**Kick-off: three AC servo motors for our 200 V drives**

Machine builders who buy our drives must find motors elsewhere. We want our own family of three brakeless AC servo motors, S, M and L, for feed axes and indexing tables. Plan on 20,000 of each size a year.

| | S | M | L |
|---|---|---|---|
| Square flange, mm | 90 | 130 | 176 |
| Pilot h7, 3 mm high, mm | 80 | 110 | 114.3 |
| Four holes / bolt circle, mm | 6.6 / 100 | 9 / 145 | 13.5 / 200 |
| Shaft end, diameter x reach from flange face, mm | 16 x 40 | 24 x 55 | 35 x 79 |
| Rated / peak torque, N m | 3.2 / 8 | 7.2 / 21.5 | 16.7 / 50 |
| Rated / top speed, r/min | 3000 / 4500 | 2000 / 3000 | 2000 / 3000 |
| Drive's continuous / peak current, A | 7 / 21 | 11 / 35 | 16 / 52 |
| Radial / axial load at shaft tip, N | 686 / 196 | 980 / 490 | 2058 / 980 |
| Longest behind flange face, mm | 185 | 165 | 200 |
| Highest above axis, unplugged, mm | 95 | 120 | 160 |
| Heaviest, kg | 4.5 | 8.5 | 18 |
| Factory cost aim, EUR | 120 | 180 | 330 |

- S needs a 5 x 5 x 20 key and an M5 thread in its shaft end. M and L have plain shafts.
- Bearings should last 20,000 h at rated speed with the full radial load at the middle of the shaft end.
- The drives give 200 V three-phase and can weaken the field above rated speed.
- Customers' cables stay: MIL-DTL-5015 power plugs (18-10 on S and M, 22-22 on L) and our ten-pin encoder plug with 5 V, serial data and a 3.6 V battery.
- The drive must know the absolute position at switch-on, with turns counted while the power is off.
- A technician must be able to take the encoder off and refit it without setting the motor up again.
- Sealing is IP65 with plugs fitted, in air of 0 to 40 °C.

## Design

**1. What the shaft load asks of the bearings**

The radial load hangs outside the front bearing, so that bearing carries more than the load itself: F × (span + overhang) / span. With the load at mid shaft end:

- S: 686 × (95 + 33.5) / 95 = 928 N
- M: 980 × (81 + 41.5) / 81 = 1,482 N
- L: 2058 × (104 + 63.5) / 104 = 3,315 N

For S and M I choose 6205 and 6206, rated 14.8 and 20.3 kN. From (C/P)³ they last about 22,500 and 21,400 h at rated speed. M needs its 81 mm between the bearings: with 71 mm the front one would carry 1,553 N and last 18,600 h, 7% short. The added 10 mm lies all ahead of the stator, so that the rear bearing's hub still helps to keep the leads off the rotor. On L a 6208, rated 32.5 kN, would last only about 8,200 h. A 90 mm bearing would push the keeper screws out to 51 mm radius. Their 10 mm head seats would then leave 1 mm of the 57 mm pilot radius, and the pilot is fixed. So L's front bearing is a sealed double-row angular contact ball bearing of 40 × 80 × 30.2 mm (3208, at least 47 kN). Its seat is 12 mm deeper than a 6208's, and the frame is 12 mm longer for it. In such a bearing the wave washer's 185 N counts too: 3,315 + 0.78 × 185 = 3,459 N gives 20,900 h. With only 4% in hand, the bearing's maker must confirm that life. It costs more, and its grease life has to be tested.

The shaft is C45. S is worst, with the load at the tip: 686 N × 36 mm at the 15.4 mm run-out groove gives 69 MPa.

**2. Torque from a fixed current, in a short body**

A distributed winding has overlapping end turns, about 25 mm an end on M. Coils on single teeth need 11 mm. The extra 28 mm would fill the 10 mm added between M's bearings and still bring it to 174 mm, over its 165. So each tooth has its own coil: 12 slots, 10 poles, four coils in series a phase.

Turns set the current. With 36, 30 and 24 turns a coil I estimate 0.53, 0.76 and 1.17 N m/A with hot magnets. Rated torque then takes 6.0, 9.5 and 14.3 A. With 20 turns L would need 17.1 A, over its 16. The price is voltage: at 3000 r/min L generates 1.17 / √3 × 314 = 212 V, so its drive must weaken the field near top speed.

**3. Twelve separate teeth**

In a one-piece core, S's slots would open only 1.7 mm. A winding needle for 0.95 mm wire would have under 0.4 mm a side for its own wall and clearance. I split the core into twelve stamped segments and wind each in the open. A tongue and groove lines them up, and laser stitches in sunken grooves hold the ring. Moulded end caps and 0.25 mm film liners part wire from core.

**4. A rotor with smaller steps in its torque**

Twelve slots and ten poles cog 60 times a turn, every 6°. The magnets stand in two rows offset by 3°, half that period, so the rows' main cogging opposes. A 0.2 mm glass-fibre band holds them, leaving 0.4 mm of running clearance on S. Stainless rings close the core and take balancing putty.

**5. A light frame that grips when hot**

L's frame has about 510 cm³ of metal: 1.4 kg in aluminium, 4.0 kg in steel. Steel would take L from 16.5 to 19.1 kg, over the limit. A cast tube is the other choice, but S's is 83 mm long, and 1.5° of draft would taper it by 2.2 mm a side where the wall is 2.8 mm. So the frame is cut from a 6063 extrusion, between two die-cast A380 brackets.

The stator is shrunk in, 0.09 mm tight. Aluminium outgrows steel by about 11 µm/m K, so L's grip is gone after 0.09 / (166 × 11e-6) = 49 K. Retaining compound fills the fit, and a pin in the frame keys the core. At peak torque the pin's shear is at most 28 MPa (M: 21.5 N m / 61 mm / 12.6 mm²).

**6. Locating the shaft from the side one can reach**

The front bearing locates the shaft. A keeper plate clamps its outer ring, and a collar and snap ring hold its inner ring. S's rotor is 38 mm across, so its keeper screws, at 30.5 mm radius, can be tightened beside it. M's and L's rotors cover their screws, so these go in from the front over bonded seals. The rear bearing slides, preloaded by a wave washer of 80, 120 or 185 N. An O-ring in its seat keeps the outer ring from creeping round.

**7. One encoder for three motors**

A code disc straight on the shaft saves parts. But L's housing outgrows the shaft by 146 mm × 11e-6 × 80 K = 0.13 mm between front bearing and disc, and that would shift the sensor's gap. I give the encoder its own spindle and two 688 bearings, driven through a sliding coupling with 1 mm of axial play.

The cost aim settles the rest. The same encoder serves all sizes, so one set of tools makes 60,000 a year. Only S's cover differs. Unequal coupling lugs (5 and 3 mm) and a peg on the housing allow one angle only, so a refitted encoder keeps its commutation offset to about 1.2°.

**8. Leads that stay dry and off the rotor**

The power socket sits on a separate die-cast box, so the rear bracket's die needs no side core for a deep pocket. Leads drop through an 18 mm window to a ring-shaped circuit board that joins the coils. The board comes within 1.5 mm of the bearing hub, and the thinnest lead is 2 mm, so none can slip through. Silicone grips the leads at their joints. The encoder lead has a loop, so its cover comes off first.

**Making**

- Brackets and boxes: die-cast A380, machined on seats and joints.
- Frames: extruded, bored, reamed, painted.
- Laminations, keepers, balance rings: stamped.
- Shafts: turned, hardened under the seal, ground.
- End caps, encoder housing, covers, coupling bushing: moulded.
- Coupling hubs, spindle, spacer: turned.
- Connection rings, encoder board: four-layer FR4 circuit boards.
- Bought: bearings, seals, magnets, sockets, code disc, screws.

**Assembly**

1. Bond each segment, fit caps and liners, wind its coil.
2. Close and weld the ring, solder on the connection ring, varnish, then solder on its leads and cover the joints with silicone.
3. Heat the frame to 150 °C and slide the stator over its pin.
4. Build and balance the rotor, then press on the rear bearing and the coupling hub.
5. On S, put keeper, bearing and snap ring on the shaft, drop it into the warmed bracket and tighten the keeper. On M and L, clamp the bearing in the bracket first, then press in the shaft and add the snap ring from the front.
6. Guide the rotor into the stator, add the rear bracket, tighten crosswise and press in the seal.
7. Fit the box, solder the leads to the socket and screw it on.
8. Fit the encoder, store its offset, close the cover.

For encoder service the cover comes off, the encoder lead is unplugged and three housing screws come out.

**Check against the brief**

- Flanges, pilots, holes, shaft ends, S's key and thread: met, drawn at the brief's sizes, with the pilots 0.02 mm under, within h7.
- Rated torque: 6.0, 9.5 and 14.3 A against 7, 11 and 16. To be tested, with winding temperature. S's copper alone loses 3 × 6.0² × 0.54 Ω = 58 W cold.
- Peak torque: at least 15, 28 and 43 A before saturation, against 21, 35 and 52. To be tested; L has least in hand.
- Speeds on 200 V: to be tested. L relies on field weakening.
- Shaft loads: strength met, 69 MPa nominal at worst. Even if the groove's sharp corners triple it, 207 MPa stays below C45's fatigue limit of about 270 MPa. The axial loads add about 1 MPa.
- Bearing life: S and M met on fatigue, about 22,500 and 21,400 h against 20,000, provided that the bearings bought have the ratings above. Their preload is under a tenth of the front bearing's radial load, too little to count. L's double-row bearing should give 20,900 h, only 4% in hand, which the bearing's maker must confirm. Grease life in the hot motors is to be tested.
- Length: met at 168, 156 and 190 mm against 185, 165 and 200.
- Height: met at 84, 108 and 141 mm against 95, 120 and 160.
- Mass: estimated at 3.9, 7.5 and 16.5 kg against 4.5, 8.5 and 18; to be weighed.
- Customers' plugs: met, with 18-10P sockets on S and M, 22-22P on L and a ten-pin encoder socket.
- Absolute position and turn count: provided for; battery running to be tested.
- Refitting the encoder: met for the motor, which closes at one angle only. The machine must be homed again: unplugging cuts the battery from the turn counter, and play at pilot and peg can shift the zero by up to about 1.2° (2 × 0.175 mm / 17 mm). With five pole pairs that is 6° electrical, which costs the motor about 0.5% of its torque.
- IP65 and 0 to 40 °C: to be tested. Every joint has an O-ring, gasket or lip seal, but the stator pin's hole relies on its press fit and the compound.
- Cost: not costed, so the aims of EUR 120, 180 and 330 aren't shown; parts, labour and tools must be priced before release. The shared encoder, extruded frames and open-wound teeth serve it.
- 20,000 a year: the processes suit it, but capacity isn't shown. Winding machines must be planned for 12 × 60,000 = 720,000 coils a year.

To the buyer: L can't be released until the maker of its front bearing has confirmed the life. That doesn't hold up S or M.

design.py (build123d, millimetres) builds the pieces and their assembly, and ends with product, the parts list, where each made piece names the folder of its shop programs. Its other words: bodies: what moves as one, the first standing still; joins: how the copies of a body hold; joints: a tree, each at 0 in the pose drawn; cables: drawn only; order: each copy with the way it comes from, and how far; show: about six seconds of the product at work; stands: false if it is held, hung or bolted down; mounted: what a wall, door or bench holds; carries: the load of its use; yearly: how many are made in a year; spec: the ratings, loads, sizes and flows of such a product; drives: what moves each axis; tools: tool points with their payload. Part 1 of 2:

FILE: design.py
"""A family of three AC servo motors: 90, 130 and 176 mm flange, 12 slots, 10 poles, absolute encoder, no brake.

A motor's pieces are drawn with z along the shaft, from the flange face toward the rear, and y up.
"""
import math
from functools import cache

from build123d import *


# ---------------------------------------------------------------- sizes that the three motors share
PILOT_HEIGHT = 3
HUB_FACE = -2  # the hub round the shaft seal
RIB_FACE = -1.5  # the ribs in the dish
SCREW_SEALS, SCREW_SEAL_THICK = {4: (4.1, 7), 5: (5.7, 9)}, 1  # bonded seals under the keeper screws' heads: bore, outside
SHAFT_SHOULDER = -4
TIE_ANGLE = 30  # the bracket screws stand as a pinwheel, each 15 degrees from a mounting hole
FRAME_SET_IN = 0.5  # the frame's flats lie this far inside the flange square
TOP_SKIM = 0.8  # the rear bracket's top is milled this far inside the flange square
STOCK = 0.4  # on the machined faces of castings
DRAFT, CORE_DRAFT = 1.5, 3
LEAD_IN = 0.5
SLIDE_FIT, MOULDED_FIT, BEARING_FIT = 0.04, 0.25, 0.01  # on the diameter
SHRINK_FIT, PIN_FIT = 0.09, 0.02  # how tight the stator and its pin sit in the frame
NIP = 0.2  # the front bearing stands proud of its seat, so the keeper clamps a ring that is 0.12 under width too
SEAT_OVER, CORE_FIT, RING_FIT, HUB_FIT = 0.03, 0.04, 0.05, 0.02  # the rotor's seat over its size; how tight core, balance rings and hubs sit
SPIGOT_LENGTH, SPIGOT_WALL = 4.5, 3
CORD, GROOVE_WIDTH, GROOVE_DEPTH, GROOVE_START = 1.5, 2, 1.25, 1  # O-rings
FACE_GROOVE_DEPTH = 1.1  # the cast and moulded O-ring grooves of box and encoder cover
REAR_WALL = 4
LOBE_FLOOR, FLAT_LAND = 6.5, 16  # left solid under the castings' corings and between them
RELIEF_WIDTH, RELIEF_DEPTH = 1.6, 0.3  # run-outs for the grinding wheel
NARROW_RELIEF = 0.9  # under a thin front balance ring, which keeps over half its bore on the seat
GASKET, GASKET_SET = 1, 0.8  # under the receptacles, free and squeezed

SLOTS, POLES, SKEW = 12, 10, 3
SHEET = 0.5  # laminations
SHOE_ANGLE, TONGUE = 12.5, 1  # half a tooth's shoe, the radius of the tongue between segments
MAGNET_EDGE, MAGNET_RIB, GLUE, BAND = 0.35, (1.2, 0.7), 0.03, 0.2  # edge over centre thickness; rib width, height
WELD_GROOVE = (2.4, 0.7)  # width and depth; the laser bead between two segments lies sunk in it
PIN_ANGLE = -45  # the stator's pin, behind a tooth in the lower far corner
END_CAP, CAP_PEG = 3, (1.6, 2)  # the insulator over the tooth's end; its peg's diameter and length
LINER, LINER_OVERHANG, LINER_LAP = 0.25, 2.5, 3  # the slot liner; its creepage paths past the stack's ends and between its flaps
LINER_AIR, PHASE_GAP = 0.05, 1.2  # between a liner and the slot's middle; between two coils, with their liners in it
BOARD = 1.6
RING_GAP = 1.5  # between connection ring and bearing hub: narrower than a lead, so that none reaches the rotor

EAR_LENGTH, EAR_THICK, EAR_PITCH, BOX_SCREW_LENGTH = 27, 5, 16, 10
BOX_WALL, BOX_FLOOR, BOX_CORNER = 2.5, 4, 4.5
BOX_SEAT, BOX_GROOVE, WINDOW = 0.8, 21, 18  # the seat keeps the box clear of the frame; its O-ring; the leads' window
EARTH_DEPTH, EARTH_DROP, EARTH_TAG = 11, 10.5, 0.8  # the earth boss from the rear face and below the bore
LOCK_WASHER = (3.2, 6, 0.4)  # DIN 6798 A, pressed flat

# The encoder, from the rear bracket's rear face
REAR_BEARING_END, WAVE_GAP = -16, 1.5
WELL = 26  # the encoder's pilot
STUB = 8
COUPLING, HUB_LENGTH, LUG_HEIGHT, BUSHING_LENGTH = 16, 6, 3, 5
WIDE_LUG, NARROW_LUG = 5, 3  # the coupling closes at one angle only, so a refitted encoder keeps its commutation offset
MOTOR_HUB_Z, ENCODER_HUB_Z = -15, 3
SPINDLE_BEARING, SPINDLE_RACE, SPINDLE_BEARING_Z = (8, 16, 5), 10.6, (3, 11)
SPINDLE_WAVE, SPINDLE_WAVE_GAP = (0.15, 2, 10), 1
HOUSING, HOUSING_WALL, HOUSING_SCREW_R, POST = 53, 2.5, 22, 5
HOUSING_PEG, HOUSING_PEG_AT, PEG_HOLE = (2.4, 2.5), (17, 0), (2.5, 3.5)  # clocks the housing; diameter and length
DISC, DISC_BORE, DISC_THICK, DISC_Z = 26, 11.6, 1, 18
TURN_MAGNET, MAGNET_POCKET = (6, 2.5), 6.1  # in the spindle's end, for counting turns on the battery
ENCODER_BOARD, ENCODER_BOARD_Z, POST_R = 50, 21.5, 21.5
HOUSING_SCREW_ANGLES, POST_ANGLES = (0, 120, 240), (60, 180, 300)
HEADER_Y = -9
COVER, COVER_HEIGHT, COVER_WALL, COVER_FLANGE, COVER_GROOVE = 67, 38, 2.5, 3, 66
COVER_O_RING, BOX_O_RING = COVER_GROOVE - 2, BOX_GROOVE - 1  # stock bores; stretched on, they stay in their grooves
TURRET_TOP, TURRET_PAD, TURRET_Z, TURRET_WIDTH = 32.8, 32.5, 25, 26

LABEL, LABEL_Z = (25, 19, 0.1), 28
SHAFT_KEY, SHAFT_KEY_Z = (5, 5, 3, 20), -26  # DIN 6885 A on the small motor: width, height, depth, length
SHAFT_THREAD = (5, 12.5)  # DIN 332-2 DS M5 in the keyed shaft, for drawing a hub on and holding it
TAPE, TAPED_KEY_AT = 0.15, (-16.5, 6)
KEYWAY_ANGLE = -135

PITCH = {3: 0.5, 4: 0.7, 5: 0.8, 6: 1, 8: 1.25}
CLEARANCE = {3: 3.4, 4: 4.5, 5: 5.5, 6: 6.6, 8: 9}
CAP_HEAD = {4: (7, 3), 5: (8.5, 4), 6: (10, 5), 8: (13, 6)}  # ISO 4762: head, key
PAN_HEAD = {2.2: (4.2, 1.83), 3: (5.6, 2.4), 4: (8, 3.1)}  # ISO 7045 and 7049: head, height
BUTTON_HEAD = {3: (5.7, 1.65, 2)}  # ISO 7380: head, height, key
TAPPING_PILOT = 1.75


class Sizes:
    """A list of named sizes."""

    def __init__(self, **sizes):
        vars(self).update(sizes)


# MIL-DTL-5015 box receptacles, 18-10P and 22-22P, and the encoder's ten-pin receptacle
SHELL_18 = Sizes(name="18", flange=35, thick=3.2, screws=27, hole=3.2, barrel=28.6, height=19, rear=25.4, rear_length=6, pin=2.4, pin_offset=4)
SHELL_22 = Sizes(name="22", flange=41, thick=3.2, screws=31.8, hole=3.2, barrel=34.9, height=19, rear=31.8, rear_length=6, pin=3.6, pin_offset=5)
SHELL_10 = Sizes(name="10", flange=21, thick=2, screws=15, hole=2.4, barrel=15, height=13, rear=13, rear_length=6, pin=0.8, pin_offset=0)
CUP_LENGTH = 4


class Motor(Sizes):
    """One frame size, and what follows from its sizes."""

    def __init__(m, **sizes):
        super().__init__(**sizes)
        m.half = m.flange / 2
        m.place = Location(Plane((*m.at, m.half), x_dir=(0, 1, 0), z_dir=(1, 0, 0)))
        m.mount_points = around(m.bolt_circle / 2, (45, 135, 225, 315))
        m.tie_points = around(m.tie_r, range(TIE_ANGLE, 360, 90))
        m.void_points = around(m.tie_r, range(90 - TIE_ANGLE, 360, 90))
        m.keeper_points = around(m.keeper_r, range(m.keeper_angle, 360, 90))
        m.ear_points = corners(m.ear_x, EAR_PITCH / 2)
        m.tie_seat = m.tie + 0.5
        m.seal_end = HUB_FACE + m.seal[2]
        m.bearing_end = m.bearing_z + m.front_bearing[2]
        m.boss_end = m.bearing_end - NIP
        m.rear_bearing_z = m.rear + REAR_BEARING_END - m.rear_bearing[2]
        m.rear_hub_r = m.rear_bearing[1] / 2 + 4
        m.ring_bore = 2 * (m.rear_hub_r + RING_GAP)
        m.creep_z = m.rear_bearing_z + m.rear_bearing[2] / 2  # the O-ring that keeps the sliding outer ring from creeping round
        m.rear_bore = m.stator - 1  # leaves the shoulder that the stator stops on
        m.rear_room_r = m.rear_bore / 2 - SPIGOT_WALL
        m.front_o_ring, m.rear_o_ring = (int(d - 2 * GROOVE_DEPTH) for d in (m.stator, m.rear_bore))  # stock bores, stretched on
        m.stack_end = m.stack_z + m.stack
        m.stack_middle = m.stack_z + m.stack / 2
        m.layers = round(m.stack / SHEET)
        m.pin_place = Location((0, 0, m.stack_middle), (0, 0, PIN_ANGLE)) * Location((m.waist, 0, 0), (0, -90, 0))
        m.turns = sum(m.winding)
        m.core_r = m.rotor / 2 - m.magnet
        m.ring_z = m.stack_end + m.bobbin  # the connection ring lies on the insulators
        m.tail_x = m.tail_r * math.sin(math.pi / SLOTS / 2)
        m.tail_y = m.tail_r * math.cos(math.pi / SLOTS / 2)
        m.terminals = around(m.track_r, [90 + k * math.degrees(m.terminal_pitch / m.track_r) for k in (-1, 0, 1)])
        m.top = m.half - TOP_SKIM
        m.box_top = m.top + m.box_height
        m.earth = (m.shell.pin_offset, m.rear_room_r - EARTH_DROP)


def around(radius, angles):
    return [(radius * math.cos(math.radians(a)), radius * math.sin(math.radians(a))) for a in angles]


def corners(x, y):
    return [(x, y), (-x, y), (-x, -y), (x, -y)]


def lean(depth, angle=DRAFT):
    return depth * math.tan(math.radians(angle))


# ---------------------------------------------------------------- the three frame sizes
# Flanges, pilots and shaft ends are those of the 90, 130 and 176 mm servo mounting faces.
# Bearings and seals are bore, outside, width; screws, pins and steps are diameter, length; grooves are place, width, depth.
# The abutment is the shaft's shoulder for the rear bearing, as its catalogue asks. Only the small motor's snap ring has lugs that reach behind the seal's stop.
# Wave washers are strip, free height, newtons as fitted. A winding lists the turns of each layer; its build holds them over grade 2 enamel without nesting.
# With hot magnets the windings give 0.53, 0.76 and 1.17 N m an ampere; L's drive weakens the field near top speed.
# The shaft loads are the permitted limits. The bearings are the largest that the keeper screws and the flange leave room for;
#   rated 14.8, 20.3 and 47 kN, they last 20,000 h at rated speed under 700, 1000 and 2080 N at the middle of the shaft end.
S = Motor(
    name="S", at=(24, -123), flange=90, tip_circle=None, corner=9, flange_thick=10, bolt_circle=100, mount_hole=6.6, mount_wall=2.5, pilot=80,
    shaft=16, shaft_length=40, dish_r=36, dish_floor=-0.5, dish_ring_r=28, dish_pads=(),
    land=15, seam=98, rear=130, ridge=28, waist=43.8, grooves=(), tie=5, tie_r=46, tie_length=100, rear_screw=None,
    shell=SHELL_18, box_z=116.5, box=39, box_height=17, ear_x=28, ear_end=32, box_screw=3, colour="#a9abad aluminium",
    cover_flange=(90, 75), cover_corner=8, cover_rim=11, cover_points=corners(37.5, 30.5),
    seal=(25, 35, 5), front_bearing=(25, 52, 15), rear_bearing=(15, 35, 11), bearing_z=6, snap=(23.9, 1.2), snap_room=0.8, relief_r=20,
    skin=2, front_wall=4, keeper_r=30.5, keeper_angle=0, keeper_thick=2, keeper_screw=(3, 8), keeper_seat=None, keeper_bore=44, wave=(0.4, 3, 80),
    collar=31, collar_step=(25, 6), seat=20, seat_relief=NARROW_RELIEF, abutment=19, core_key=(5, 5, 3, 50), balance_thick=2, balance_hole=3,
    stator=82, rotor=38, gap=0.6, magnet=3, stack_z=33, stack=60, tooth=6, shoe_y=21.4, yoke_y=35, cheek=1, bobbin=9, pin=(3, 4),
    wire=0.95, winding=(12, 12, 8, 4), build=4.2, coil_mH=0.8, ring_r=36, tail_r=32.5, track_r=26.3, terminal_pitch=7, lead=2,
    torque=(3.2, 8), rpm=4500, amps=6.1, loads=(686, 196), grams=3900)
M = Motor(
    name="M", at=(0, 0), flange=130, tip_circle=165, corner=2, flange_thick=12, bolt_circle=145, mount_hole=9, mount_wall=3, pilot=110,
    shaft=24, shaft_length=55, dish_r=44, dish_floor=1.5, dish_ring_r=None, dish_pads=(60, 210),
    land=15, seam=89, rear=118, ridge=42, waist=64.5, grooves=((11, 4, 1), (23, 7, 2.5)), tie=6, tie_r=68.5, tie_length=90, rear_screw=None,
    shell=SHELL_18, box_z=104.5, box=36, box_height=21, ear_x=27.5, ear_end=37, box_screw=4, colour="black paint",
    cover_flange=(76, 76), cover_corner=8, cover_rim=0, cover_points=corners(30, 30),
    seal=(30, 45, 5), front_bearing=(30, 62, 16), rear_bearing=(20, 47, 14), bearing_z=6, snap=(28.6, 1.5), snap_room=0.3, relief_r=24,
    skin=2.5, front_wall=3.5, keeper_r=37.5, keeper_angle=45, keeper_thick=4, keeper_screw=(4, 25), keeper_seat=2, keeper_bore=54, wave=(0.5, 3.5, 120),
    collar=37, collar_step=None, seat=32, seat_relief=NARROW_RELIEF, abutment=26, core_key=(6, 6, 3.5, 36), balance_thick=2, balance_hole=5,
    stator=122, rotor=80, gap=0.7, magnet=3.5, stack_z=39, stack=45, tooth=10.5, shoe_y=44, yoke_y=54, cheek=1.2, bobbin=11, pin=(4, 5),
    wire=1.18, winding=(7, 6, 7, 6, 4), build=6.4, coil_mH=0.8, ring_r=55, tail_r=50.5, track_r=42, terminal_pitch=8, lead=2.3,
    torque=(7.2, 21.5), rpm=3000, amps=9.4, loads=(980, 490), grams=7500)
L = Motor(
    name="L", at=(-38, 160), flange=176, tip_circle=230, corner=3, flange_thick=18, bolt_circle=200, mount_hole=13.5, mount_wall=4.2, pilot=114.3,
    shaft=35, shaft_length=79, dish_r=52, dish_floor=1.5, dish_ring_r=None, dish_pads=(60, 150),
    land=20, seam=124, rear=152, ridge=57, waist=87, grooves=((15, 5, 1.2), (32, 9, 3)), tie=8, tie_r=94, tie_length=30, rear_screw=45,
    shell=SHELL_22, box_z=137.5, box=42.5, box_height=31, ear_x=37, ear_end=43, box_screw=4, colour="black paint",
    cover_flange=(76, 76), cover_corner=8, cover_rim=0, cover_points=corners(30, 30),
    seal=(40, 60, 7), front_bearing=(40, 80, 30.2), rear_bearing=(30, 62, 16), bearing_z=9, snap=(37.5, 1.75), snap_room=0.3, relief_r=31,
    skin=2.5, front_wall=5, keeper_r=46, keeper_angle=45, keeper_thick=5, keeper_screw=(5, 40), keeper_seat=5, keeper_bore=70, wave=(0.65, 4, 185),
    collar=48, collar_step=None, seat=42, seat_relief=RELIEF_WIDTH, abutment=36, core_key=(8, 7, 4, 50), balance_thick=3, balance_hole=6,
    stator=166, rotor=114, gap=0.8, magnet=4, stack_z=50, stack=60, tooth=16, shoe_y=61, yoke_y=73.5, cheek=1.4, bobbin=12, pin=(6, 6),
    wire=1.7, winding=(6, 6, 6, 6), build=7.3, coil_mH=0.7, ring_r=76, tail_r=69.5, track_r=59, terminal_pitch=9, lead=2.8,
    torque=(16.7, 50), rpm=3000, amps=14, loads=(2058, 980), grams=16500)
MOTORS = (S, M, L)
LUG_THICK, PAD_START, PAD_DEPTH = 6, 4, 20  # the small motor's rear plate, and its box pad behind the seam
FROM_ZERO = (Align.CENTER, Align.CENTER, Align.MIN)


# ---------------------------------------------------------------- sketches that several pieces use
def outline(points, plane=Plane.XY):
    """A polygon; a third number rounds that corner."""
    with BuildSketch() as sketch:
        with BuildLine():
            Polyline([p[:2] for p in points], close=True)
        make_face()
        for radius in sorted({p[2] for p in points if len(p) > 2}):
            spots = [Vector(p[:2]) for p in points if p[2:] == (radius,)]
            fillet([v for v in sketch.vertices() if any((Vector(v) - s).length < 1e-5 for s in spots)], radius)
    face = sketch.face()
    return plane * (face if face.normal_at().Z > 0 else -face)


def section(points):
    """Half of a round piece, as radius and z."""
    return outline(points, Plane.XZ)


def drafted(sketch, height, angle=DRAFT, rounding=0):
    """A sketch extruded along z, up or down, narrowing by the draft angle, and rounded at its far end."""
    solids = []
    for face in sketch.faces():
        prism = Solid.extrude(face, (0, 0, height))
        walls = [wall for wall in prism.faces() if abs(wall.normal_at().Z) < 0.5]
        prism = prism.draft(walls, Plane((0, 0, face.center().Z), z_dir=(0, 0, height)), angle)
        solids.append(prism.fillet(rounding, prism.faces().sort_by(Axis.Z)[-(height > 0)].edges()) if rounding else prism)
    return solids


def cross_points(m, half, grooves=()):
    """The body's outline: a square with its corners notched for the mounting bolts."""
    notch = m.waist * math.sqrt(2) - m.ridge
    flat = []
    for place, width, depth in sorted([(-p, w, d) for p, w, d in grooves] + list(grooves)):
        low, high = place - width / 2, place + width / 2
        flat += [(half, low, 0.5), (half - depth, low + depth * 0.6, 0.5), (half - depth, high - depth * 0.6, 0.5), (half, high, 0.5)]
    side = [(half, -m.ridge, 1.5), *flat, (half, m.ridge, 1.5), (notch, m.ridge, 8), (m.ridge, notch, 8)]
    return [(x * c - y * s, x * s + y * c, r) for c, s in ((1, 0), (0, 1), (-1, 0), (0, -1)) for x, y, r in side]


def spigot_points(diameter, root, way):
    """A spigot with its O-ring groove and lead-in, from its root; way is +1 toward the rear."""
    r = (diameter - SLIDE_FIT) / 2
    steps = [(r, 0), (r, GROOVE_START), (r - GROOVE_DEPTH, GROOVE_START), (r - GROOVE_DEPTH, GROOVE_START + GROOVE_WIDTH),
             (r, GROOVE_START + GROOVE_WIDTH), (r, SPIGOT_LENGTH - LEAD_IN), (r - LEAD_IN, SPIGOT_LENGTH)]
    return [(radius, root + way * z) for radius, z in steps]


def tapped(d, depth, through=False):
    """A tapped hole down from z = 0: the thread, and under it the tap drill with its point."""
    if through:
        return Solid.make_cylinder(d / 2, depth, Plane.XY.offset(-depth))
    drill, floor = tap_drill(d) / 2, -drill_depth(d, depth)
    points = [(0, 0), (d / 2, 0), (d / 2, -depth), (drill, -depth), (drill, floor), (0, floor - lean(drill, 20))]
    return Solid.revolve(section(points), 360, Axis.Z)


def drilled(d, depth):
    """A blind hole down from z = 0, with the drill's point."""
    return Solid.revolve(section([(0, 0), (d / 2, 0), (d / 2, -depth), (0, -depth - lean(d / 2, 20))]), 360, Axis.Z)


def tap_drill(d):
    return round(d - PITCH[d] + 0.01, 1)


def drill_depth(d, depth):
    return depth + 2 * PITCH[d]


def core_pin(d, depth, angle=DRAFT):
    """A cored hole down from z = 0."""
    return Solid.make_cone(d / 2 - lean(depth, angle), d / 2, depth, Plane.XY.offset(-depth))


def blunted(sketch, radius=1.2):
    """A coring's sketch with its corners rounded and its slivers left solid."""
    wide = [face for face in sketch.faces() if face.area > 0.7 * radius * face.outer_wire().length]
    return Sketch([Face(face.outer_wire().offset_2d(-radius).offset_2d(radius)) for face in wide])


def at(points, z, flip=False):
    return [Location((x, y, z), (180 * flip, 0, 0)) for x, y in points]


# ---------------------------------------------------------------- front bracket
KEEPER_DEPTH = 7.5  # blind threads for the small motor's keeper
DISH_RIBS, DISH_RIB, DISH_PAD = 12, 3, (9, 5)  # in the larger motors' dishes: how many ribs, their width, and the ring-shaped pads on two of them


def front_bores(m):
    """The turned bore as radius and z: seal seat from the front; K6 bearing seat, its shoulder and room for the snap ring from the rear."""
    seal_r, seat_r = m.seal[1] / 2, (m.front_bearing[1] - BEARING_FIT) / 2
    lip_r, lip_end = seal_r - 1.5, m.bearing_z - m.snap[1] - m.snap_room
    return ([(seal_r + LEAD_IN, HUB_FACE), (seal_r, HUB_FACE + LEAD_IN), (seal_r, m.seal_end), (lip_r, m.seal_end)],
            [(seat_r + LEAD_IN, m.boss_end), (seat_r, m.boss_end - LEAD_IN), (seat_r, m.bearing_z), (m.relief_r, m.bearing_z),
             (m.relief_r, lip_end), (lip_r, lip_end), (lip_r, m.seal_end)])


def pilot_points(m):
    r = m.pilot / 2 - BEARING_FIT
    return [(r - LEAD_IN, -PILOT_HEIGHT), (r, LEAD_IN - PILOT_HEIGHT), (r, 0)]


def corner_coring(m, z, tie_r, step=0):
    """What lies between the flange's rim, the spigot and the bosses with their webs; step thickens every wall."""
    wall = m.skin + step
    with BuildSketch() as coring:
        Rectangle(m.flange - 2 * wall, m.flange - 2 * wall)
        Circle(m.stator / 2 + 0.8 + step, mode=Mode.SUBTRACT)
        with Locations(*m.mount_points):
            Circle(m.mount_hole / 2 + m.mount_wall + step, mode=Mode.SUBTRACT)
        with Locations(*m.tie_points):
            Circle(tie_r + wall, mode=Mode.SUBTRACT)
        for turn in (0, 90):
            for angle, width in ((0, FLAT_LAND + 2 * m.skin), (TIE_ANGLE, m.tie), (45, m.mount_hole / 2)):
                Rectangle(2 * m.flange, width + 2 * step, rotation=turn + angle, mode=Mode.SUBTRACT)
        with PolarLocations(m.bolt_circle / 2 - step, 4, 45):
            Rectangle(m.half, m.mount_hole + m.skin + 3 * step if m.tip_circle else m.half, align=(Align.MIN, Align.CENTER), mode=Mode.SUBTRACT)
    return Pos(0, 0, z) * blunted(coring.sketch)


@cache
def front_casting(m):
    """The front bracket as it leaves the die, which parts at the back of the flange."""
    seal_r, seat_r, room_r = m.seal[1] / 2, m.front_bearing[1] / 2, m.stator / 2 - SPIGOT_WALL
    tube_r, tube_end, spigot_end = seat_r + 3, m.boss_end + STOCK, m.land + SPIGOT_LENGTH + STOCK
    pilot_top, back, rib_top = -PILOT_HEIGHT - STOCK, m.bearing_z, m.land - 1
    counterbore, screw = CAP_HEAD[m.tie][0] + 2.5, m.keeper_screw[0]
    with BuildPart() as casting:
        with BuildSketch(Plane.XY.offset(m.flange_thick), mode=Mode.PRIVATE) as flange:
            Rectangle(m.flange, m.flange)
            if m.tip_circle:
                Circle(m.tip_circle / 2, mode=Mode.INTERSECT)
            fillet(flange.vertices(), m.corner)
        add(drafted(flange.sketch, -m.flange_thick - STOCK))
        add(drafted(outline(cross_points(m, m.half - 0.2), Plane.XY.offset(m.flange_thick)), m.land + STOCK - m.flange_thick))
        with Locations(*at([(0, 0)], -STOCK)):
            add(core_pin(m.pilot + 2 * STOCK + 0.2, PILOT_HEIGHT))
        with Locations(*at([(0, 0)], m.land + STOCK, flip=True)):
            add(core_pin(m.stator + 2 * STOCK + 0.3, SPIGOT_LENGTH))
        with Locations(*at([(0, 0)], m.land, flip=True)):
            add(core_pin(2 * tube_r + 4, tube_end - m.land))
        # the room behind the flange, with its ribs and the keeper's bosses
        wall = [(m.dish_r + 3, m.front_wall, 2), (m.dish_r + 0.5, back, 2)] if m.tip_circle else []
        inner, end = tube_r + lean(tube_end - back, CORE_DRAFT), max(tube_end, spigot_end)
        revolve(section([(tube_r, end), (room_r, end), (room_r - lean(end - m.front_wall), m.front_wall, 1.5),
                         *wall, (inner, back if wall else m.front_wall, 1.5)]), mode=Mode.SUBTRACT)
        with BuildSketch(Plane.XY.offset(m.front_wall - 0.5), mode=Mode.PRIVATE) as ribs:
            with PolarLocations((tube_r + room_r) / 2, 8):
                Rectangle(room_r - tube_r + 2, 3.5)
        add(drafted(ribs.sketch, rib_top - m.front_wall, CORE_DRAFT))
        with Locations(*at(m.keeper_points, m.front_wall - 0.5, flip=True)):
            add(core_pin(screw + (5.5 if m.dish_ring_r else 6.5), tube_end - m.front_wall + 0.5, 2))
        # the dish inside the pilot: smooth with one raised ring, or pocketed between ribs
        if m.dish_ring_r:
            floor = [(m.dish_r - 0.3, m.dish_floor, 0.8), (m.dish_ring_r + 0.3, m.dish_floor, 0.5), (m.dish_ring_r, HUB_FACE, 0.5)]
        else:
            floor = [(m.dish_r - 0.3, RIB_FACE, 0.5), (seal_r + 3, RIB_FACE), (seal_r + 2.5, HUB_FACE)]
        revolve(section([(0, pilot_top), (m.dish_r, pilot_top), *floor, (0, HUB_FACE)]), mode=Mode.SUBTRACT)
        if not m.dish_ring_r:
            head, pads = CAP_HEAD[screw][0] + 1.5, around((seal_r + m.dish_r + 2) / 2, m.dish_pads)
            with BuildSketch(Plane.XY.offset(RIB_FACE), mode=Mode.PRIVATE) as pockets:
                Circle(m.dish_r - 1)
                Circle(seal_r + 4, mode=Mode.SUBTRACT)
                with PolarLocations(0, DISH_RIBS):
                    Rectangle(m.half, DISH_RIB, align=(Align.MIN, Align.CENTER), mode=Mode.SUBTRACT)
                with Locations(*pads):
                    Circle(DISH_PAD[0] / 2, mode=Mode.SUBTRACT)
                fillet([v for v in pockets.vertices() if abs(v.Y) > 1], 1.5)
            add(drafted(pockets.sketch, m.dish_floor - RIB_FACE, 6, 1), mode=Mode.SUBTRACT)
            with Locations(*at(pads, RIB_FACE, flip=True)):
                add(core_pin(DISH_PAD[1], m.dish_floor - RIB_FACE, 6), mode=Mode.SUBTRACT)
            with BuildSketch(Plane.XY.offset(RIB_FACE), mode=Mode.PRIVATE) as seats, Locations(*m.keeper_points):
                Circle(head / 2)
            add(drafted(seats.sketch, m.keeper_seat - RIB_FACE, CORE_DRAFT), mode=Mode.SUBTRACT)
            with Locations(*at(m.keeper_points, m.keeper_seat, flip=True)):
                add(core_pin(screw, tube_end - m.keeper_seat), mode=Mode.SUBTRACT)
        # the bore, cored from both sides
        (_, _, _, (lip_r, _)), (*_, (_, lip_end), _, _) = front_bores(m)
        revolve(section([(0, HUB_FACE), (seal_r - STOCK, HUB_FACE), (seal_r - STOCK - 0.3, m.seal_end - STOCK), (lip_r - STOCK, m.seal_end - STOCK),
                         (lip_r - STOCK - 0.1, lip_end + STOCK), (m.relief_r - STOCK - 0.1, lip_end + STOCK), (m.relief_r - STOCK, m.bearing_z + STOCK),
                         (seat_r - 0.25 - lean(m.front_bearing[2], 2), m.bearing_z + STOCK), (seat_r - 0.25, tube_end), (0, tube_end)]), mode=Mode.SUBTRACT)
        # counterbores of the bracket screws, open to the edge
        with BuildSketch(Plane.XY.offset(-STOCK), mode=Mode.PRIVATE) as sinks:
            with PolarLocations(0, 4), Locations(m.tie_points[0]):
                Circle(counterbore / 2)
                Rectangle(counterbore, counterbore * 0.7, align=(Align.MIN, Align.CENTER))
        add(drafted(sinks.sketch, m.tie_seat + STOCK, CORE_DRAFT), mode=Mode.SUBTRACT)
        with Locations(*at(m.mount_points, -STOCK, flip=True)):
            add(core_pin(m.mount_hole - 0.5, m.flange_thick + STOCK, 2), mode=Mode.SUBTRACT)
        with Locations(*at(m.tie_points, m.tie_seat, flip=True)):
            add(core_pin(CLEARANCE[m.tie] - 0.5, m.land + STOCK - m.tie_seat, 2), mode=Mode.SUBTRACT)
        # the corners are cored from the back, deepest beside the counterbores
        ledge = m.tie_seat + 3
        add(drafted(corner_coring(m, m.land + STOCK, CLEARANCE[m.tie] / 2), ledge - m.land - STOCK, CORE_DRAFT), mode=Mode.SUBTRACT)
        add(drafted(corner_coring(m, ledge, counterbore / 2 - 1.3, 0.6), m.front_wall - ledge, CORE_DRAFT), mode=Mode.SUBTRACT)
    return casting.part


@cache
def make_front_bracket(m):
    seal_bore, bearing_bore = front_bores(m)
    spigot, far = spigot_points(m.stator, m.land, 1), m.flange
    tube_r = m.keeper_r + m.keeper_screw[0] + 1.3
    with BuildPart() as bracket:
        add(front_casting(m))
        revolve(section([(0, -far), (0, -PILOT_HEIGHT), *pilot_points(m), (far, 0), (far, -far)]), mode=Mode.SUBTRACT)
        revolve(section([(far, m.land), *spigot, (tube_r, spigot[-1][1]), (tube_r, m.boss_end), (0, m.boss_end), (0, far), (far, far)]), mode=Mode.SUBTRACT)
        revolve(section([(0, HUB_FACE), *seal_bore, *bearing_bore[-2::-1], (0, m.boss_end)]), mode=Mode.SUBTRACT)
        with Locations(*m.mount_points):
            Hole(m.mount_hole / 2)
        with Locations(*m.tie_points):
            Hole(CLEARANCE[m.tie] / 2)
        with Locations(*at(m.keeper_points, m.boss_end)):
            if m.dish_ring_r:
                add(tapped(m.keeper_screw[0], KEEPER_DEPTH), mode=Mode.SUBTRACT)
            else:
                Hole(CLEARANCE[m.keeper_screw[0]] / 2)
    return bracket.part


KEEPER_RIM, KEEPER_LOBE = 3, 2.7


@cache
def make_keeper(m):
    """Clamps the front bearing's outer ring against its shoulder."""
    screw = m.keeper_screw[0]
    with BuildPart() as keeper:
        with BuildSketch() as plate:
            Circle(m.front_bearing[1] / 2 + KEEPER_RIM)
            with Locations(*m.keeper_points):
                Circle(screw / 2 + KEEPER_LOBE + 0.3 * (screw - 4))
            fillet([v for v in plate.vertices() if abs(Vector(v).length - m.front_bearing[1] / 2 - KEEPER_RIM) < 1e-4 and abs(v.Y) > 1], 4)
            Circle(m.keeper_bore / 2, mode=Mode.SUBTRACT)
        extrude(amount=m.keeper_thick)
        with Locations(*m.keeper_points):
            Hole((CLEARANCE[screw] if m.dish_ring_r else screw) / 2)
    return keeper.part


# ---------------------------------------------------------------- frame
def frame_bore(m):
    """The stator's seat, its shoulder and the rear spigot's seat, as radius and z."""
    front, rear = m.stator / 2, m.rear_bore / 2
    return [(front + LEAD_IN, m.land), (front, m.land + LEAD_IN), (front, m.stack_end - 2), (front + 0.4, m.stack_end - 1), (front + 0.4, m.stack_end),
            (rear, m.stack_end), (rear, m.seam - LEAD_IN), (rear + LEAD_IN, m.seam)]


def tie_depth(m):
    """The threads that the bracket screws go into."""
    return m.tie_seat + m.tie_length - (m.land if m.rear_screw else m.seam) + 2 * PITCH[m.tie]


@cache
def make_frame(m):
    with BuildPart() as frame:
        extrude(outline(cross_points(m, m.half - FRAME_SET_IN, m.grooves), Plane.XY.offset(m.land)), m.seam - m.land)
        revolve(section([(0, m.land), *frame_bore(m), (0, m.seam)]), mode=Mode.SUBTRACT)
        with Locations(*at(m.void_points, m.land)):
            Hole(m.tie / 2)
        with Locations(*at(m.tie_points, m.land)):
            Hole((tap_drill(m.tie) if m.rear_screw else CLEARANCE[m.tie]) / 2)
        if m.rear_screw:
            with Locations(*at(m.tie_points, m.land, flip=True), *at(m.tie_points, m.seam)):
                add(tapped(m.tie, tie_depth(m), through=True), mode=Mode.SUBTRACT)
        with Locations(m.pin_place):
            Cylinder((m.pin[0] - PIN_FIT) / 2, 2 * m.pin[1], mode=Mode.SUBTRACT)
    return frame.part


# ---------------------------------------------------------------- rear bracket
EAR_RIB = (7, 6)  # under the box's screws
EAR_DEPTH, COVER_DEPTH, HOUSING_DEPTH, EARTH_THREAD = 9.5, 8.5, 7, 6  # tapped depths


def rear_bore(m):
    """The rear bearing's sliding seat with room for the wave washer, and the encoder's pilot bore, as radius and z."""
    r, floor = (m.rear_bearing[1] + 2 * BEARING_FIT) / 2, m.rear + REAR_BEARING_END + WAVE_GAP
    return [(r + LEAD_IN, m.rear_bearing_z), (r, m.rear_bearing_z + LEAD_IN), (r, floor), (WELL / 2, floor), (WELL / 2, m.rear - LEAD_IN), (WELL / 2 + LEAD_IN, m.rear)]


def creep_groove(m):
    """The O-ring's groove in the rear bearing's seat: the radius of its floor, its start and its end."""
    return m.rear_bearing[1] / 2 + GROOVE_DEPTH, m.creep_z - GROOVE_WIDTH / 2, m.creep_z + GROOVE_WIDTH / 2


def rear_parting(m):
    return m.rear - LUG_THICK if m.cover_rim else m.seam + 1


def lobe_coring(m):
    """The eight lobes are cored from the rear, round the metal that screws go into."""
    with BuildSketch() as coring:
        for turn in (0, 90):
            Rectangle(m.flange - 2 * m.skin - 1, 2 * (m.ridge - m.skin) - 1, rotation=turn)
        if m.cover_rim:
            with Locations((0, m.half - PAD_DEPTH / 2 - 1)):
                Rectangle(2 * (m.ear_end - m.skin) - 1, PAD_DEPTH - 2 * m.skin - 5)
        for turn in (0, 90):
            Rectangle(2 * m.flange, FLAT_LAND + 2 * m.skin, rotation=turn, mode=Mode.SUBTRACT)
        Circle(m.rear_room_r + m.skin - 1, mode=Mode.SUBTRACT)
        with Locations((m.ear_x, m.top), (-m.ear_x, m.top)):
            Rectangle(EAR_RIB[0], 2 * EAR_RIB[1], mode=Mode.SUBTRACT)
        with PolarLocations(0, 4), Locations(m.tie_points[0]):
            Circle(m.tie / 2 + (3 if m.rear_screw else 2), mode=Mode.SUBTRACT)
            Rectangle(m.half, m.skin, rotation=TIE_ANGLE, mode=Mode.SUBTRACT)
    return Pos(0, 0, m.rear + STOCK) * blunted(coring.sketch, 1.5)


@cache
def rear_casting(m):
    """The rear bracket as it leaves the die."""
    parting, front, back, wall = rear_parting(m), m.seam - STOCK, m.rear + STOCK, m.rear - REAR_WALL
    mouth, seat_r, floor = front - SPIGOT_LENGTH, m.rear_bearing[1] / 2, m.rear + REAR_BEARING_END + WAVE_GAP
    with BuildPart() as casting:
        body = outline(cross_points(m, m.half), Plane.XY.offset(parting))
        add(drafted(body, front - parting, 1))
        add(drafted(body, back - parting, 1))
        if m.cover_rim:  # a rear plate that carries the cover's screws above and below the side lobes, and a wide pad under the box
            with BuildSketch(Plane.XY.offset(parting), mode=Mode.PRIVATE) as plate:
                RectangleRounded(*m.cover_flange, m.cover_corner)
            add(drafted(plate.sketch, back - parting, 1))
            with BuildSketch(Plane.XY.offset(parting), mode=Mode.PRIVATE) as pad:
                with Locations((0, m.half - 0.2)):
                    RectangleRounded(2 * m.ear_end, PAD_DEPTH, 3, align=(Align.CENTER, Align.MAX))
            for end in (m.seam + PAD_START, back):
                add(drafted(pad.sketch, end - parting, 1))
        with Locations(*at([(0, 0)], front)):
            add(core_pin(m.rear_bore + 2 * STOCK + 0.3, SPIGOT_LENGTH))
        # the room round the bearing hub, with ribs and bosses
        revolve(section([(0, mouth), (m.rear_room_r, mouth), (m.rear_room_r - lean(wall - mouth), wall, 1.5),
                         (m.rear_hub_r + lean(wall - m.rear_bearing_z, 2), wall, 1.5), (m.rear_hub_r, m.rear_bearing_z), (0, m.rear_bearing_z)]), mode=Mode.SUBTRACT)
        with BuildSketch(Plane.XY.offset(wall + 1), mode=Mode.PRIVATE) as ribs:
            with PolarLocations((m.rear_hub_r + m.rear_room_r) / 2, *((6, 0) if m.cover_rim else (4, 45))):
                Rectangle(m.rear_room_r - m.rear_hub_r + 2, 3.5)
        add(drafted(ribs.sketch, -8, CORE_DRAFT))
        with Locations(*at([m.earth], wall + 1)):
            add(core_pin(8, EARTH_DEPTH - REAR_WALL + 1, CORE_DRAFT))
        with Locations(*at(around(HOUSING_SCREW_R, HOUSING_SCREW_ANGLES) if m.cover_rim else m.cover_points, wall + 1)):
            add(core_pin(8.5, 10.5, CORE_DRAFT))
        revolve(section([(0, m.rear_bearing_z), (seat_r - 0.25, m.rear_bearing_z), (seat_r - 0.25 - lean(floor - m.rear_bearing_z, 2), floor - STOCK),
                         (WELL / 2 - 0.25 - lean(back - floor, 2), floor - STOCK), (WELL / 2 - 0.25, back), (0, back)]), mode=Mode.SUBTRACT)
        with BuildSketch(Plane.XY.offset(back), mode=Mode.PRIVATE) as pockets:
            Circle(m.rear_hub_r - m.skin)
            Circle(WELL / 2 + m.skin, mode=Mode.SUBTRACT)
            with PolarLocations(0, len(HOUSING_SCREW_ANGLES)):
                Rectangle(m.half, 2 * m.skin + (1 if m.cover_rim else 2), align=(Align.MIN, Align.CENTER), mode=Mode.SUBTRACT)
            fillet(pockets.vertices(), 1.5)
        add(drafted(pockets.sketch, floor + 3.5 - back, CORE_DRAFT, 0.8), mode=Mode.SUBTRACT)
        add(drafted(lobe_coring(m), m.seam + LOBE_FLOOR - back, 2), mode=Mode.SUBTRACT)
        with Locations(*at(m.tie_points, back)):
            add(core_pin(m.tie + 0.5, back - front) if m.rear_screw else core_pin(m.tie, back - m.seam - tie_depth(m) - 5, 2), mode=Mode.SUBTRACT)
        if not m.rear_screw:
            with Locations(*at(m.tie_points, front, flip=True)):
                add(core_pin(tap_drill(m.tie) - 0.4, tie_depth(m), 2), mode=Mode.SUBTRACT)
    return casting.part


def upright(x, y, z):
    """A place on top of the motor, for a piece whose own z points up."""
    return Location((x, y, z), (-90, 0, 0))


@cache
def make_rear_bracket(m):
    spigot, far = spigot_points(m.rear_bore, m.seam, -1), 2 * m.flange
    groove_r, groove_start, groove_end = creep_groove(m)
    with BuildPart() as bracket:
        add(rear_casting(m))
        revolve(section([(far, m.seam), *spigot, (0, spigot[-1][1]), (0, 0), (far, 0)]), mode=Mode.SUBTRACT)
        revolve(section([(0, m.rear_bearing_z), *rear_bore(m), (far, m.rear), (far, far), (0, far)]), mode=Mode.SUBTRACT)
        revolve(section([(0, groove_start), (groove_r, groove_start), (groove_r, groove_end), (0, groove_end)]), mode=Mode.SUBTRACT)
        split(bisect_by=Plane.ZX.offset(m.top), keep=Keep.BOTTOM)
        with Locations(upright(0, m.top, m.box_z)):
            Hole(WINDOW / 2, window_depth(m))
            with Locations(*m.ear_points):
                add(tapped(m.box_screw, EAR_DEPTH), mode=Mode.SUBTRACT)
        with Locations(*at(m.cover_points, m.rear)):
            add(tapped(4, LUG_THICK, through=True) if m.cover_rim else tapped(4, COVER_DEPTH), mode=Mode.SUBTRACT)
        with Locations(*at(around(HOUSING_SCREW_R, HOUSING_SCREW_ANGLES), m.rear)):
            add(tapped(3, HOUSING_DEPTH), mode=Mode.SUBTRACT)
        with Locations(*at([HOUSING_PEG_AT], m.rear)):
            add(drilled(*PEG_HOLE), mode=Mode.SUBTRACT)
        with Locations(*at([m.earth], m.rear - EARTH_DEPTH, flip=True)):
            add(tapped(3, EARTH_THREAD), mode=Mode.SUBTRACT)
        with Locations(*at(m.tie_points, m.seam, flip=True)):
            if m.rear_screw:
                Hole(CLEARANCE[m.tie] / 2)
            else:
                add(tapped(m.tie, tie_depth(m)), mode=Mode.SUBTRACT)
    return bracket.part


def window_depth(m):
    """The leads' window goes through the wall, and stops short of the earth boss."""
    return round(m.top - m.rear_room_r + 3, 1)


# ---------------------------------------------------------------- connector box
RECEPTACLE_DEPTH = 7.5


def face_groove(bore, stock=0):
    """An O-ring's groove in a face at z = 0, with draft."""
    inner, outer, draft = bore / 2, bore / 2 + GROOVE_WIDTH, lean(FACE_GROOVE_DEPTH + stock, CORE_DRAFT)
    return Solid.revolve(section([(inner - draft, -stock), (outer + draft, -stock), (outer, FACE_GROOVE_DEPTH), (inner, FACE_GROOVE_DEPTH)]), 360, Axis.Z)


@cache
def box_casting(m):
    """The box as it leaves the die, which parts just above its seat."""
    height, room = m.box_height + STOCK, m.shell.flange - 2 * BOX_WALL
    with BuildPart() as casting:
        with BuildSketch(Plane.XY.offset(BOX_SEAT)):
            RectangleRounded(m.box, m.box, BOX_CORNER + 0.6 * (m.box - m.shell.flange))
        extrude(amount=height - BOX_SEAT, taper=DRAFT)
        with BuildSketch(Plane.XY.offset(BOX_SEAT), mode=Mode.PRIVATE) as ears:
            RectangleRounded(2 * m.ear_end, EAR_LENGTH, BOX_CORNER)
        for end in (EAR_THICK, -STOCK):
            add(drafted(ears.sketch, end - BOX_SEAT, CORE_DRAFT))
        with BuildSketch(Plane.XY.offset(height), mode=Mode.PRIVATE) as pocket:
            RectangleRounded(room, room, m.shell.screws / 2)
        add(drafted(pocket.sketch, BOX_FLOOR - height, 2, 1.5), mode=Mode.SUBTRACT)
        with Locations(*at([(0, 0)], BOX_FLOOR)):
            add(core_pin(WINDOW + 0.8, BOX_FLOOR + STOCK, CORE_DRAFT), mode=Mode.SUBTRACT)
        with Locations(*at(m.ear_points, EAR_THICK)):
            add(core_pin(CLEARANCE[m.box_screw] + 0.6, EAR_THICK + STOCK, CORE_DRAFT), mode=Mode.SUBTRACT)
        add(face_groove(BOX_GROOVE, STOCK), mode=Mode.SUBTRACT)
    return casting.part


@cache
def make_connector_box(m):
    with BuildPart() as box:
        add(box_casting(m))
        split(bisect_by=Plane.XY, keep=Keep.TOP)
        split(bisect_by=Plane.XY.offset(m.box_height), keep=Keep.BOTTOM)
        with Locations(*at(corners(m.shell.screws / 2, m.shell.screws / 2), m.box_height)):
            add(tapped(3, RECEPTACLE_DEPTH), mode=Mode.SUBTRACT)
    return box.part


# ---------------------------------------------------------------- stator
@cache
def make_stator_lamination(m):
    """One sheet of one segment, its tooth along y; a tongue on one side lies in the next segment's groove.
    The keyway in its back slides over the frame's pin, and the hole takes the insulator's peg."""
    bore_r, half_pitch = m.rotor / 2 + m.gap, 180 / SLOTS
    outer_r, (weld_width, weld_depth), (pin, pin_length) = (m.stator + SHRINK_FIT) / 2, WELD_GROOVE, m.pin
    weld_angle = math.degrees(weld_width / 2 / outer_r)
    tip, outer = around(bore_r, [90 - SHOE_ANGLE])[0], around(outer_r, [90 - half_pitch + weld_angle])[0]
    lip, slot_x = around(bore_r + 0.9, [90 - SHOE_ANGLE])[0], lean(m.yoke_y, half_pitch)
    weld_floor = around(outer_r - weld_depth, (90 - half_pitch, 90 - half_pitch + weld_angle / 2))
    joint_r = (math.hypot(slot_x, m.yoke_y) + outer_r - weld_depth) / 2
    tongue, groove = around(joint_r, (90 - half_pitch, 90 + half_pitch))
    with BuildPart() as lamination:
        with BuildSketch():
            with BuildLine():
                flank = Polyline(tip, lip, (m.tooth / 2, m.shoe_y), (m.tooth / 2, m.yoke_y), (slot_x, m.yoke_y), *weld_floor, outer)
                mirror(flank, Plane.YZ)
                ThreePointArc(tip, (0, bore_r), (-tip[0], tip[1]))
                ThreePointArc(outer, (0, outer_r), (-outer[0], outer[1]))
            make_face()
            with Locations(tongue):
                Circle(TONGUE - 0.02)
            with Locations(groove):
                Circle(TONGUE, mode=Mode.SUBTRACT)
            with Locations((0, m.waist - pin_length - 0.1)):
                Rectangle(pin + SLIDE_FIT, pin_length, align=(Align.CENTER, Align.MIN), mode=Mode.SUBTRACT)
            with Locations(peg_point(m)):
                Circle(CAP_PEG[0] / 2 + 0.05, mode=Mode.SUBTRACT)
        extrude(amount=SHEET, dir=(0, 0, 1))
    return lamination.part


def peg_point(m):
    return 0, m.yoke_y - CAP_PEG[0] / 4


def slot_side(y, gap):
    """How far to the side, at the height y of its tooth, a line lies that keeps gap from the slot's middle."""
    return lean(y, 180 / SLOTS) - gap / math.cos(math.pi / SLOTS)


def liner_path(m):
    """The slot liner's middle line: one flap, then along shoe, tooth and yoke, then the flap that laps over the first."""
    flank, shoe, yoke = (m.tooth + LINER) / 2, m.shoe_y + LINER / 2, m.yoke_y - LINER / 2
    over, under, middle = LINER_AIR + LINER / 2, 2 * LINER_AIR + 1.5 * LINER, (shoe + yoke) / 2
    first, last = middle + LINER_LAP / 2, middle - LINER_LAP / 2
    return [(slot_side(first, under), first), (slot_side(shoe, under), shoe), (flank, shoe), (flank, yoke), (slot_side(yoke, over), yoke), (slot_side(last, over), last)]


@cache
def make_slot_liner(m):
    """Wraps one side of a coil without a break, about the stack's middle: it parts the wire from the core and from the next phase.
    The winding machine cuts and creases it off the reel, and holds its flaps open."""
    with BuildPart() as liner:
        with BuildSketch():
            with BuildLine():
                FilletPolyline(*liner_path(m), radius=1.5 * LINER)
            trace(line_width=LINER)
        extrude(amount=m.stack / 2 + LINER_OVERHANG, both=True)
    return liner.part


@cache
def make_insulator(m):
    """A cap with two cheeks on the stack's end at z = 0; the ends of both slot liners stand against it."""
    inner, outer = m.shoe_y - m.cheek / 2, m.yoke_y + m.cheek / 2
    with BuildPart() as insulator:
        with BuildSketch(Plane.XZ.offset(-inner)) as cap:
            Trapezoid(m.tooth, END_CAP, 89, align=(Align.CENTER, Align.MIN))
            fillet(cap.vertices().group_by(Axis.Y)[-1], 1.2)
        extrude(amount=inner - outer)
        with BuildSketch():
            for y in (inner, outer):
                with Locations((0, y)):
                    Rectangle(2 * slot_side(y, PHASE_GAP / 2), m.cheek)
        extrude(amount=m.bobbin, taper=0.5)
        with Locations(peg_point(m)):
            add(core_pin(*CAP_PEG, CORE_DRAFT))
    return insulator.part


@cache
def make_coil(m):
    """The winding of one tooth, about the stack's middle, with two tails that go through the connection ring.
    All twelve are wound the same way, from the start on the +x side to the finish on the -x side; the ring gives each its polarity."""
    core_x, core_z = m.tooth / 2 + LINER, m.stack / 2 + END_CAP
    first, last = m.shoe_y + LINER, m.yoke_y - LINER
    side = [(slot_side(y, PHASE_GAP / 2), y) for y in (first, last)]
    with BuildPart() as coil:
        with BuildSketch(Plane.XZ.offset(-first)):
            RectangleRounded(2 * (core_x + m.build), 2 * (core_z + m.build), 1.2 + m.build)
            RectangleRounded(2 * core_x, 2 * core_z, END_CAP - LINER_OVERHANG, mode=Mode.SUBTRACT)
        extrude(amount=first - last)
        chamfer(coil.edges().filter_by(Plane.XZ), LINER)
        extrude(outline([*side, *((-x, y) for x, y in side[::-1])]), m.stack, both=True, mode=Mode.INTERSECT)
        with Locations(*at([(m.tail_x, m.tail_y), (-m.tail_x, m.tail_y)], core_z + 1)):
            Cylinder(m.wire / 2, m.bobbin - END_CAP + BOARD, align=FROM_ZERO)
    return coil.part


TAIL_PLAY, LEAD_HOLE = 0.2, 2.4


def tail_points(m):
    """The coil tails, counter-clockwise from the top: each coil's start, then its finish."""
    return around(m.tail_r, [90 + (k + 0.5) * 180 / SLOTS for k in range(2 * SLOTS)])


@cache
def make_connection_ring(m):
    """A four-layer board that joins four coils a phase in series, neighbours finish to finish, and the phases in star.
    Its bare inner part shuts the leads' room off from the rotor."""
    with BuildPart() as ring:
        with BuildSketch():
            Circle(m.ring_r)
            Circle(m.ring_bore / 2, mode=Mode.SUBTRACT)
            with Locations(*tail_points(m)):
                Circle((m.wire + TAIL_PLAY) / 2, mode=Mode.SUBTRACT)
            with Locations(*m.terminals):
                Circle(LEAD_HOLE / 2, mode=Mode.SUBTRACT)
        extrude(amount=BOARD)
    return ring.part


BEAD_WIDTH, BEAD_HEIGHT = 6.5, 2.5


@cache
def make_lead_bead(m):
    """Silicone over the three phase terminals: it grips the leads' insulation and keeps vibration off their solder joints."""
    with BuildPart() as bead:
        with BuildSketch():
            SlotArc(Edge.make_three_point_arc(*m.terminals), BEAD_WIDTH)
            with Locations(*m.terminals):
                Circle(m.lead / 2, mode=Mode.SUBTRACT)
        extrude(amount=BEAD_HEIGHT, dir=(0, 0, 1))
    return bead.part

# ---------------------------------------------------------------- shaft and rotor
CENTRE_HOLE, THREAD_CENTRE_HOLE, STUB_CENTRE_HOLE = 5, 6.5, 3  # 60 degree centres


def front_centre(m):
    return THREAD_CENTRE_HOLE if m is S else CENTRE_HOLE


def shaft_steps(m):
    """Diameter, start and end of each step from the front, and whether it is ground."""
    core_z, hub_z = m.stack_z - m.balance_thick, m.rear + MOTOR_HUB_Z
    # A journal that is wider than the encoder's well ends with its bearing, clear of the bracket; a neck goes on to the hub
    journal_end = m.rear + REAR_BEARING_END if m.rear_bearing[0] > WELL else hub_z
    neck = [(COUPLING, journal_end, hub_z, False)] if journal_end < hub_z else []
    # The small motor's collar steps down before the front balance ring, which leaves the ring's holes open for the putty
    collar_end = core_z - m.collar_step[1] if m.collar_step else core_z
    step = [(m.collar_step[0], collar_end, core_z, False)] if m.collar_step else []
    return [(m.shaft, -m.shaft_length, SHAFT_SHOULDER, True),
            (m.front_bearing[0] + BEARING_FIT, SHAFT_SHOULDER, m.bearing_end, True),
            (m.collar, m.bearing_end, collar_end, False),
            *step,
            (m.seat + SEAT_OVER, core_z, m.stack_end + m.balance_thick + LEAD_IN, True),
            (m.abutment, m.stack_end + m.balance_thick + LEAD_IN, m.rear_bearing_z, False),
            (m.rear_bearing[0] + BEARING_FIT, m.rear_bearing_z, journal_end, True),
            *neck,
            (STUB, hub_z, hub_z + HUB_LENGTH - 0.2, True)]


def shaft_grooves(m):
    """Root diameter, start and width of the snap ring's groove and of the run-outs at ground shoulders."""
    grooves = [(m.snap[0], m.bearing_z - m.snap[1] - 0.1, m.snap[1] + 0.1)]
    for d, start, end, ground in shaft_steps(m):
        if ground:
            width = m.seat_relief if start < m.stack_middle < end else RELIEF_WIDTH
            grooves.append((round(d - 2 * RELIEF_DEPTH, 1), end - width if end <= m.bearing_end else start, width))
    return grooves


def shaft_keyways(m):
    """Width, floor, middle and length of each keyway."""
    width, _, depth, length = m.core_key
    keyways = [(width, m.seat / 2 - depth, m.stack_middle, length)]
    width, _, depth, length = SHAFT_KEY
    return keyways + [(width, m.shaft / 2 - depth, SHAFT_KEY_Z, length)] * (m is S)


def shaft_lead(start):
    """The lead-in of the step that starts there: larger at the drive end, where the seal passes."""
    return 2 * LEAD_IN if start <= SHAFT_SHOULDER else LEAD_IN


def shaft_points(m):
    """The shaft's outline as radius and z, with a lead-in on each step that faces an end."""
    points = []
    for d, start, end, _ in shaft_steps(m):
        lead = shaft_lead(start)
        points += [(d / 2 - lead, start), (d / 2, start + lead)] if start <= m.bearing_end else [(d / 2, start)]
        points += [(d / 2, end - lead), (d / 2 - lead, end)] if start > m.bearing_end else [(d / 2, end)]
    return points


@cache
def make_shaft(m):
    points = shaft_points(m)
    front, rear, centre_r = points[0][1], points[-1][1], front_centre(m) / 2
    with BuildPart() as shaft:
        revolve(section([(0, front + lean(centre_r, 60)), (centre_r, front), *points, (STUB_CENTRE_HOLE / 2, rear), (0, rear - lean(STUB_CENTRE_HOLE / 2, 60))]))
        if m is S:
            with Locations(*at([(0, 0)], front, flip=True)):
                add(tapped(*SHAFT_THREAD), mode=Mode.SUBTRACT)
        for root, start, width in shaft_grooves(m):
            revolve(section([(root / 2, start), (m.collar, start), (m.collar, start + width), (root / 2, start + width)]), mode=Mode.SUBTRACT)
        for width, floor, middle, length in shaft_keyways(m):
            with BuildSketch(Plane.ZX.offset(floor)), Locations((middle, 0)):
                SlotOverall(length, width)
            extrude(amount=m.collar, mode=Mode.SUBTRACT)
    return shaft.part


@cache
def make_rotor_lamination(m):
    """Its ribs stand half the skew off the keyway, so the rear half of the stack, turned over, gives the offset rows."""
    width, height, depth, _ = m.core_key
    with BuildPart() as lamination:
        with BuildSketch():
            Circle(m.core_r - GLUE)
            with PolarLocations(m.core_r, POLES, 90 + SKEW / 2 + 180 / POLES):
                Rectangle(2 * MAGNET_RIB[1], MAGNET_RIB[0])
            Circle((m.seat + SEAT_OVER - CORE_FIT) / 2, mode=Mode.SUBTRACT)
            Rectangle(width + SLIDE_FIT, m.seat / 2 - depth + height + 0.2, align=(Align.CENTER, Align.MIN), mode=Mode.SUBTRACT)
        extrude(amount=SHEET)
    return lamination.part


@cache
def make_magnet(m):
    """A crowned arc between two ribs."""
    angle = 180 / POLES - math.degrees((MAGNET_RIB[0] / 2 + 0.05) / m.core_r)
    foot, edge = (around(r, [90 - angle])[0] for r in (m.core_r, m.core_r + MAGNET_EDGE * m.magnet))
    with BuildPart() as magnet:
        with BuildSketch():
            with BuildLine():
                ThreePointArc(foot, (0, m.core_r), (-foot[0], foot[1]))
                ThreePointArc(edge, (0, m.rotor / 2), (-edge[0], edge[1]))
                mirror(Line(foot, edge), Plane.YZ)
            make_face()
        extrude(amount=m.stack / 2, dir=(0, 0, 1))
    return magnet.part


def balance_bore(m):
    return m.seat + SEAT_OVER - RING_FIT


def balance_points(m):
    return around(m.rotor / 2 - 1.5 * m.balance_hole, range(0, 360, 360 // POLES))


@cache
def make_balance_ring(m):
    """Closes the core; balancing putty goes into its holes."""
    with BuildPart() as ring:
        Cylinder(m.rotor / 2, m.balance_thick, align=FROM_ZERO)
        Hole(balance_bore(m) / 2)
        with Locations(*balance_points(m)):
            Hole(m.balance_hole / 2)
    return ring.part


# ---------------------------------------------------------------- encoder
NOSE = 10.4  # bears on a 688's inner ring only
HUB_BORE = STUB - HUB_FIT
LUG_GRIP, SLOT_STOCK, SLOT_LEAD_IN = 0.04, 0.3, 0.6  # the bushing's slots are this much tighter than the lugs; moulded stock in them
SLOT_FLOOR = BUSHING_LENGTH / 2 - LUG_HEIGHT - 0.1


def hub_points():
    """The coupling hub's outline from its nose, as radius and z."""
    return [(NOSE / 2, 0), (NOSE / 2, LEAD_IN), (COUPLING / 2, LEAD_IN), (COUPLING / 2, HUB_LENGTH + LUG_HEIGHT)]


@cache
def make_coupling_hub():
    with BuildPart() as hub:
        revolve(section([(HUB_BORE / 2, 0.3), (HUB_BORE / 2 + 0.3, 0), *hub_points(), (HUB_BORE / 2, HUB_LENGTH + LUG_HEIGHT)]))
        with BuildSketch(Plane.XY.offset(HUB_LENGTH)):
            Circle(COUPLING)
            Rectangle(WIDE_LUG, COUPLING / 2 + 1, align=(Align.CENTER, Align.MIN), mode=Mode.SUBTRACT)
            Rectangle(NARROW_LUG, COUPLING / 2 + 1, align=(Align.CENTER, Align.MAX), mode=Mode.SUBTRACT)
        extrude(amount=LUG_HEIGHT, mode=Mode.SUBTRACT)
    return hub.part


@cache
def make_coupling_bushing(stock=0):
    """The sliding disc of the Oldham coupling, about its middle: no play in turning, and 1 mm of play along the shaft."""
    with BuildPart() as bushing:
        Cylinder(COUPLING / 2, BUSHING_LENGTH)
        Hole(STUB / 2)
        for lug, reach in ((WIDE_LUG, -COUPLING), (NARROW_LUG, COUPLING)):
            flank, top, floor = (lug - LUG_GRIP) / 2, BUSHING_LENGTH / 2, stock or SLOT_FLOOR  # moulded, the slots stop short of the parting
            side = [(flank - stock, floor), (flank - stock, top - SLOT_LEAD_IN - stock), (flank + SLOT_LEAD_IN, top)]
            with Locations(Rotation(0, 0, 0), Rotation(0, 180, -90)):
                add(Solid.extrude(outline([*side, *((-y, z) for y, z in side[::-1])], Plane.YZ), (reach, 0, 0)), mode=Mode.SUBTRACT)
    return bushing.part


POST_HOLE, HOUSING_PILOT = 6.5, 2.8
SPINDLE_SEATS = (SPINDLE_BEARING[1] + 0.02, SPINDLE_BEARING[1] + 0.03)  # the front ring slides before the wave washer; the rear one is glued
SPACER_Z = SPINDLE_BEARING_Z[0] + SPINDLE_BEARING[2]
SPINDLE_SHOULDERS = (SPACER_Z + SPINDLE_WAVE_GAP, SPINDLE_BEARING_Z[1])


@cache
def encoder_moulding():
    """The housing as it leaves the mould, with stock in its bearing seats."""
    seat_r, width, (first, second) = SPINDLE_BEARING[1] / 2, SPINDLE_BEARING[2], SPINDLE_BEARING_Z
    pilot_r, room_r, end, floor = (WELL - MOULDED_FIT) / 2, COUPLING / 2 + 2.5, second + width, SPINDLE_SHOULDERS[0] - 0.2
    with BuildPart() as housing:
        revolve(section([(room_r + 0.2, -HOUSING_PILOT), (pilot_r - LEAD_IN, -HOUSING_PILOT), (pilot_r, LEAD_IN - HOUSING_PILOT), (pilot_r, 0),
                         (HOUSING / 2, 0), (HOUSING / 2 - 0.03, HOUSING_WALL), (pilot_r - 1, HOUSING_WALL), (seat_r + 2.4, first + 3), (seat_r + 2.1, end),
                         (seat_r - 0.2, end), (seat_r - STOCK, second + 0.2), (seat_r - 1, second + 0.2), (seat_r - 1, floor),
                         (seat_r - STOCK, floor), (seat_r - 0.2, first), (seat_r + 1.6, first), (room_r, 0)]))
        with Locations(HOUSING_PEG_AT):
            add(core_pin(*HOUSING_PEG, CORE_DRAFT))
        with Locations(*at(around(POST_R, POST_ANGLES), HOUSING_WALL, flip=True)):
            add(core_pin(POST + 0.6, ENCODER_BOARD_Z - HOUSING_WALL, 1))
        with Locations(*at(around(POST_R, POST_ANGLES), 0, flip=True)):
            add(core_pin(2.8, 12, 1), mode=Mode.SUBTRACT)
        with Locations(*at(around(POST_R, POST_ANGLES), ENCODER_BOARD_Z)):
            Hole(TAPPING_PILOT / 2, POST_HOLE)
        with Locations(*around(HOUSING_SCREW_R, HOUSING_SCREW_ANGLES)):
            Hole(CLEARANCE[3] / 2)
    return housing.part
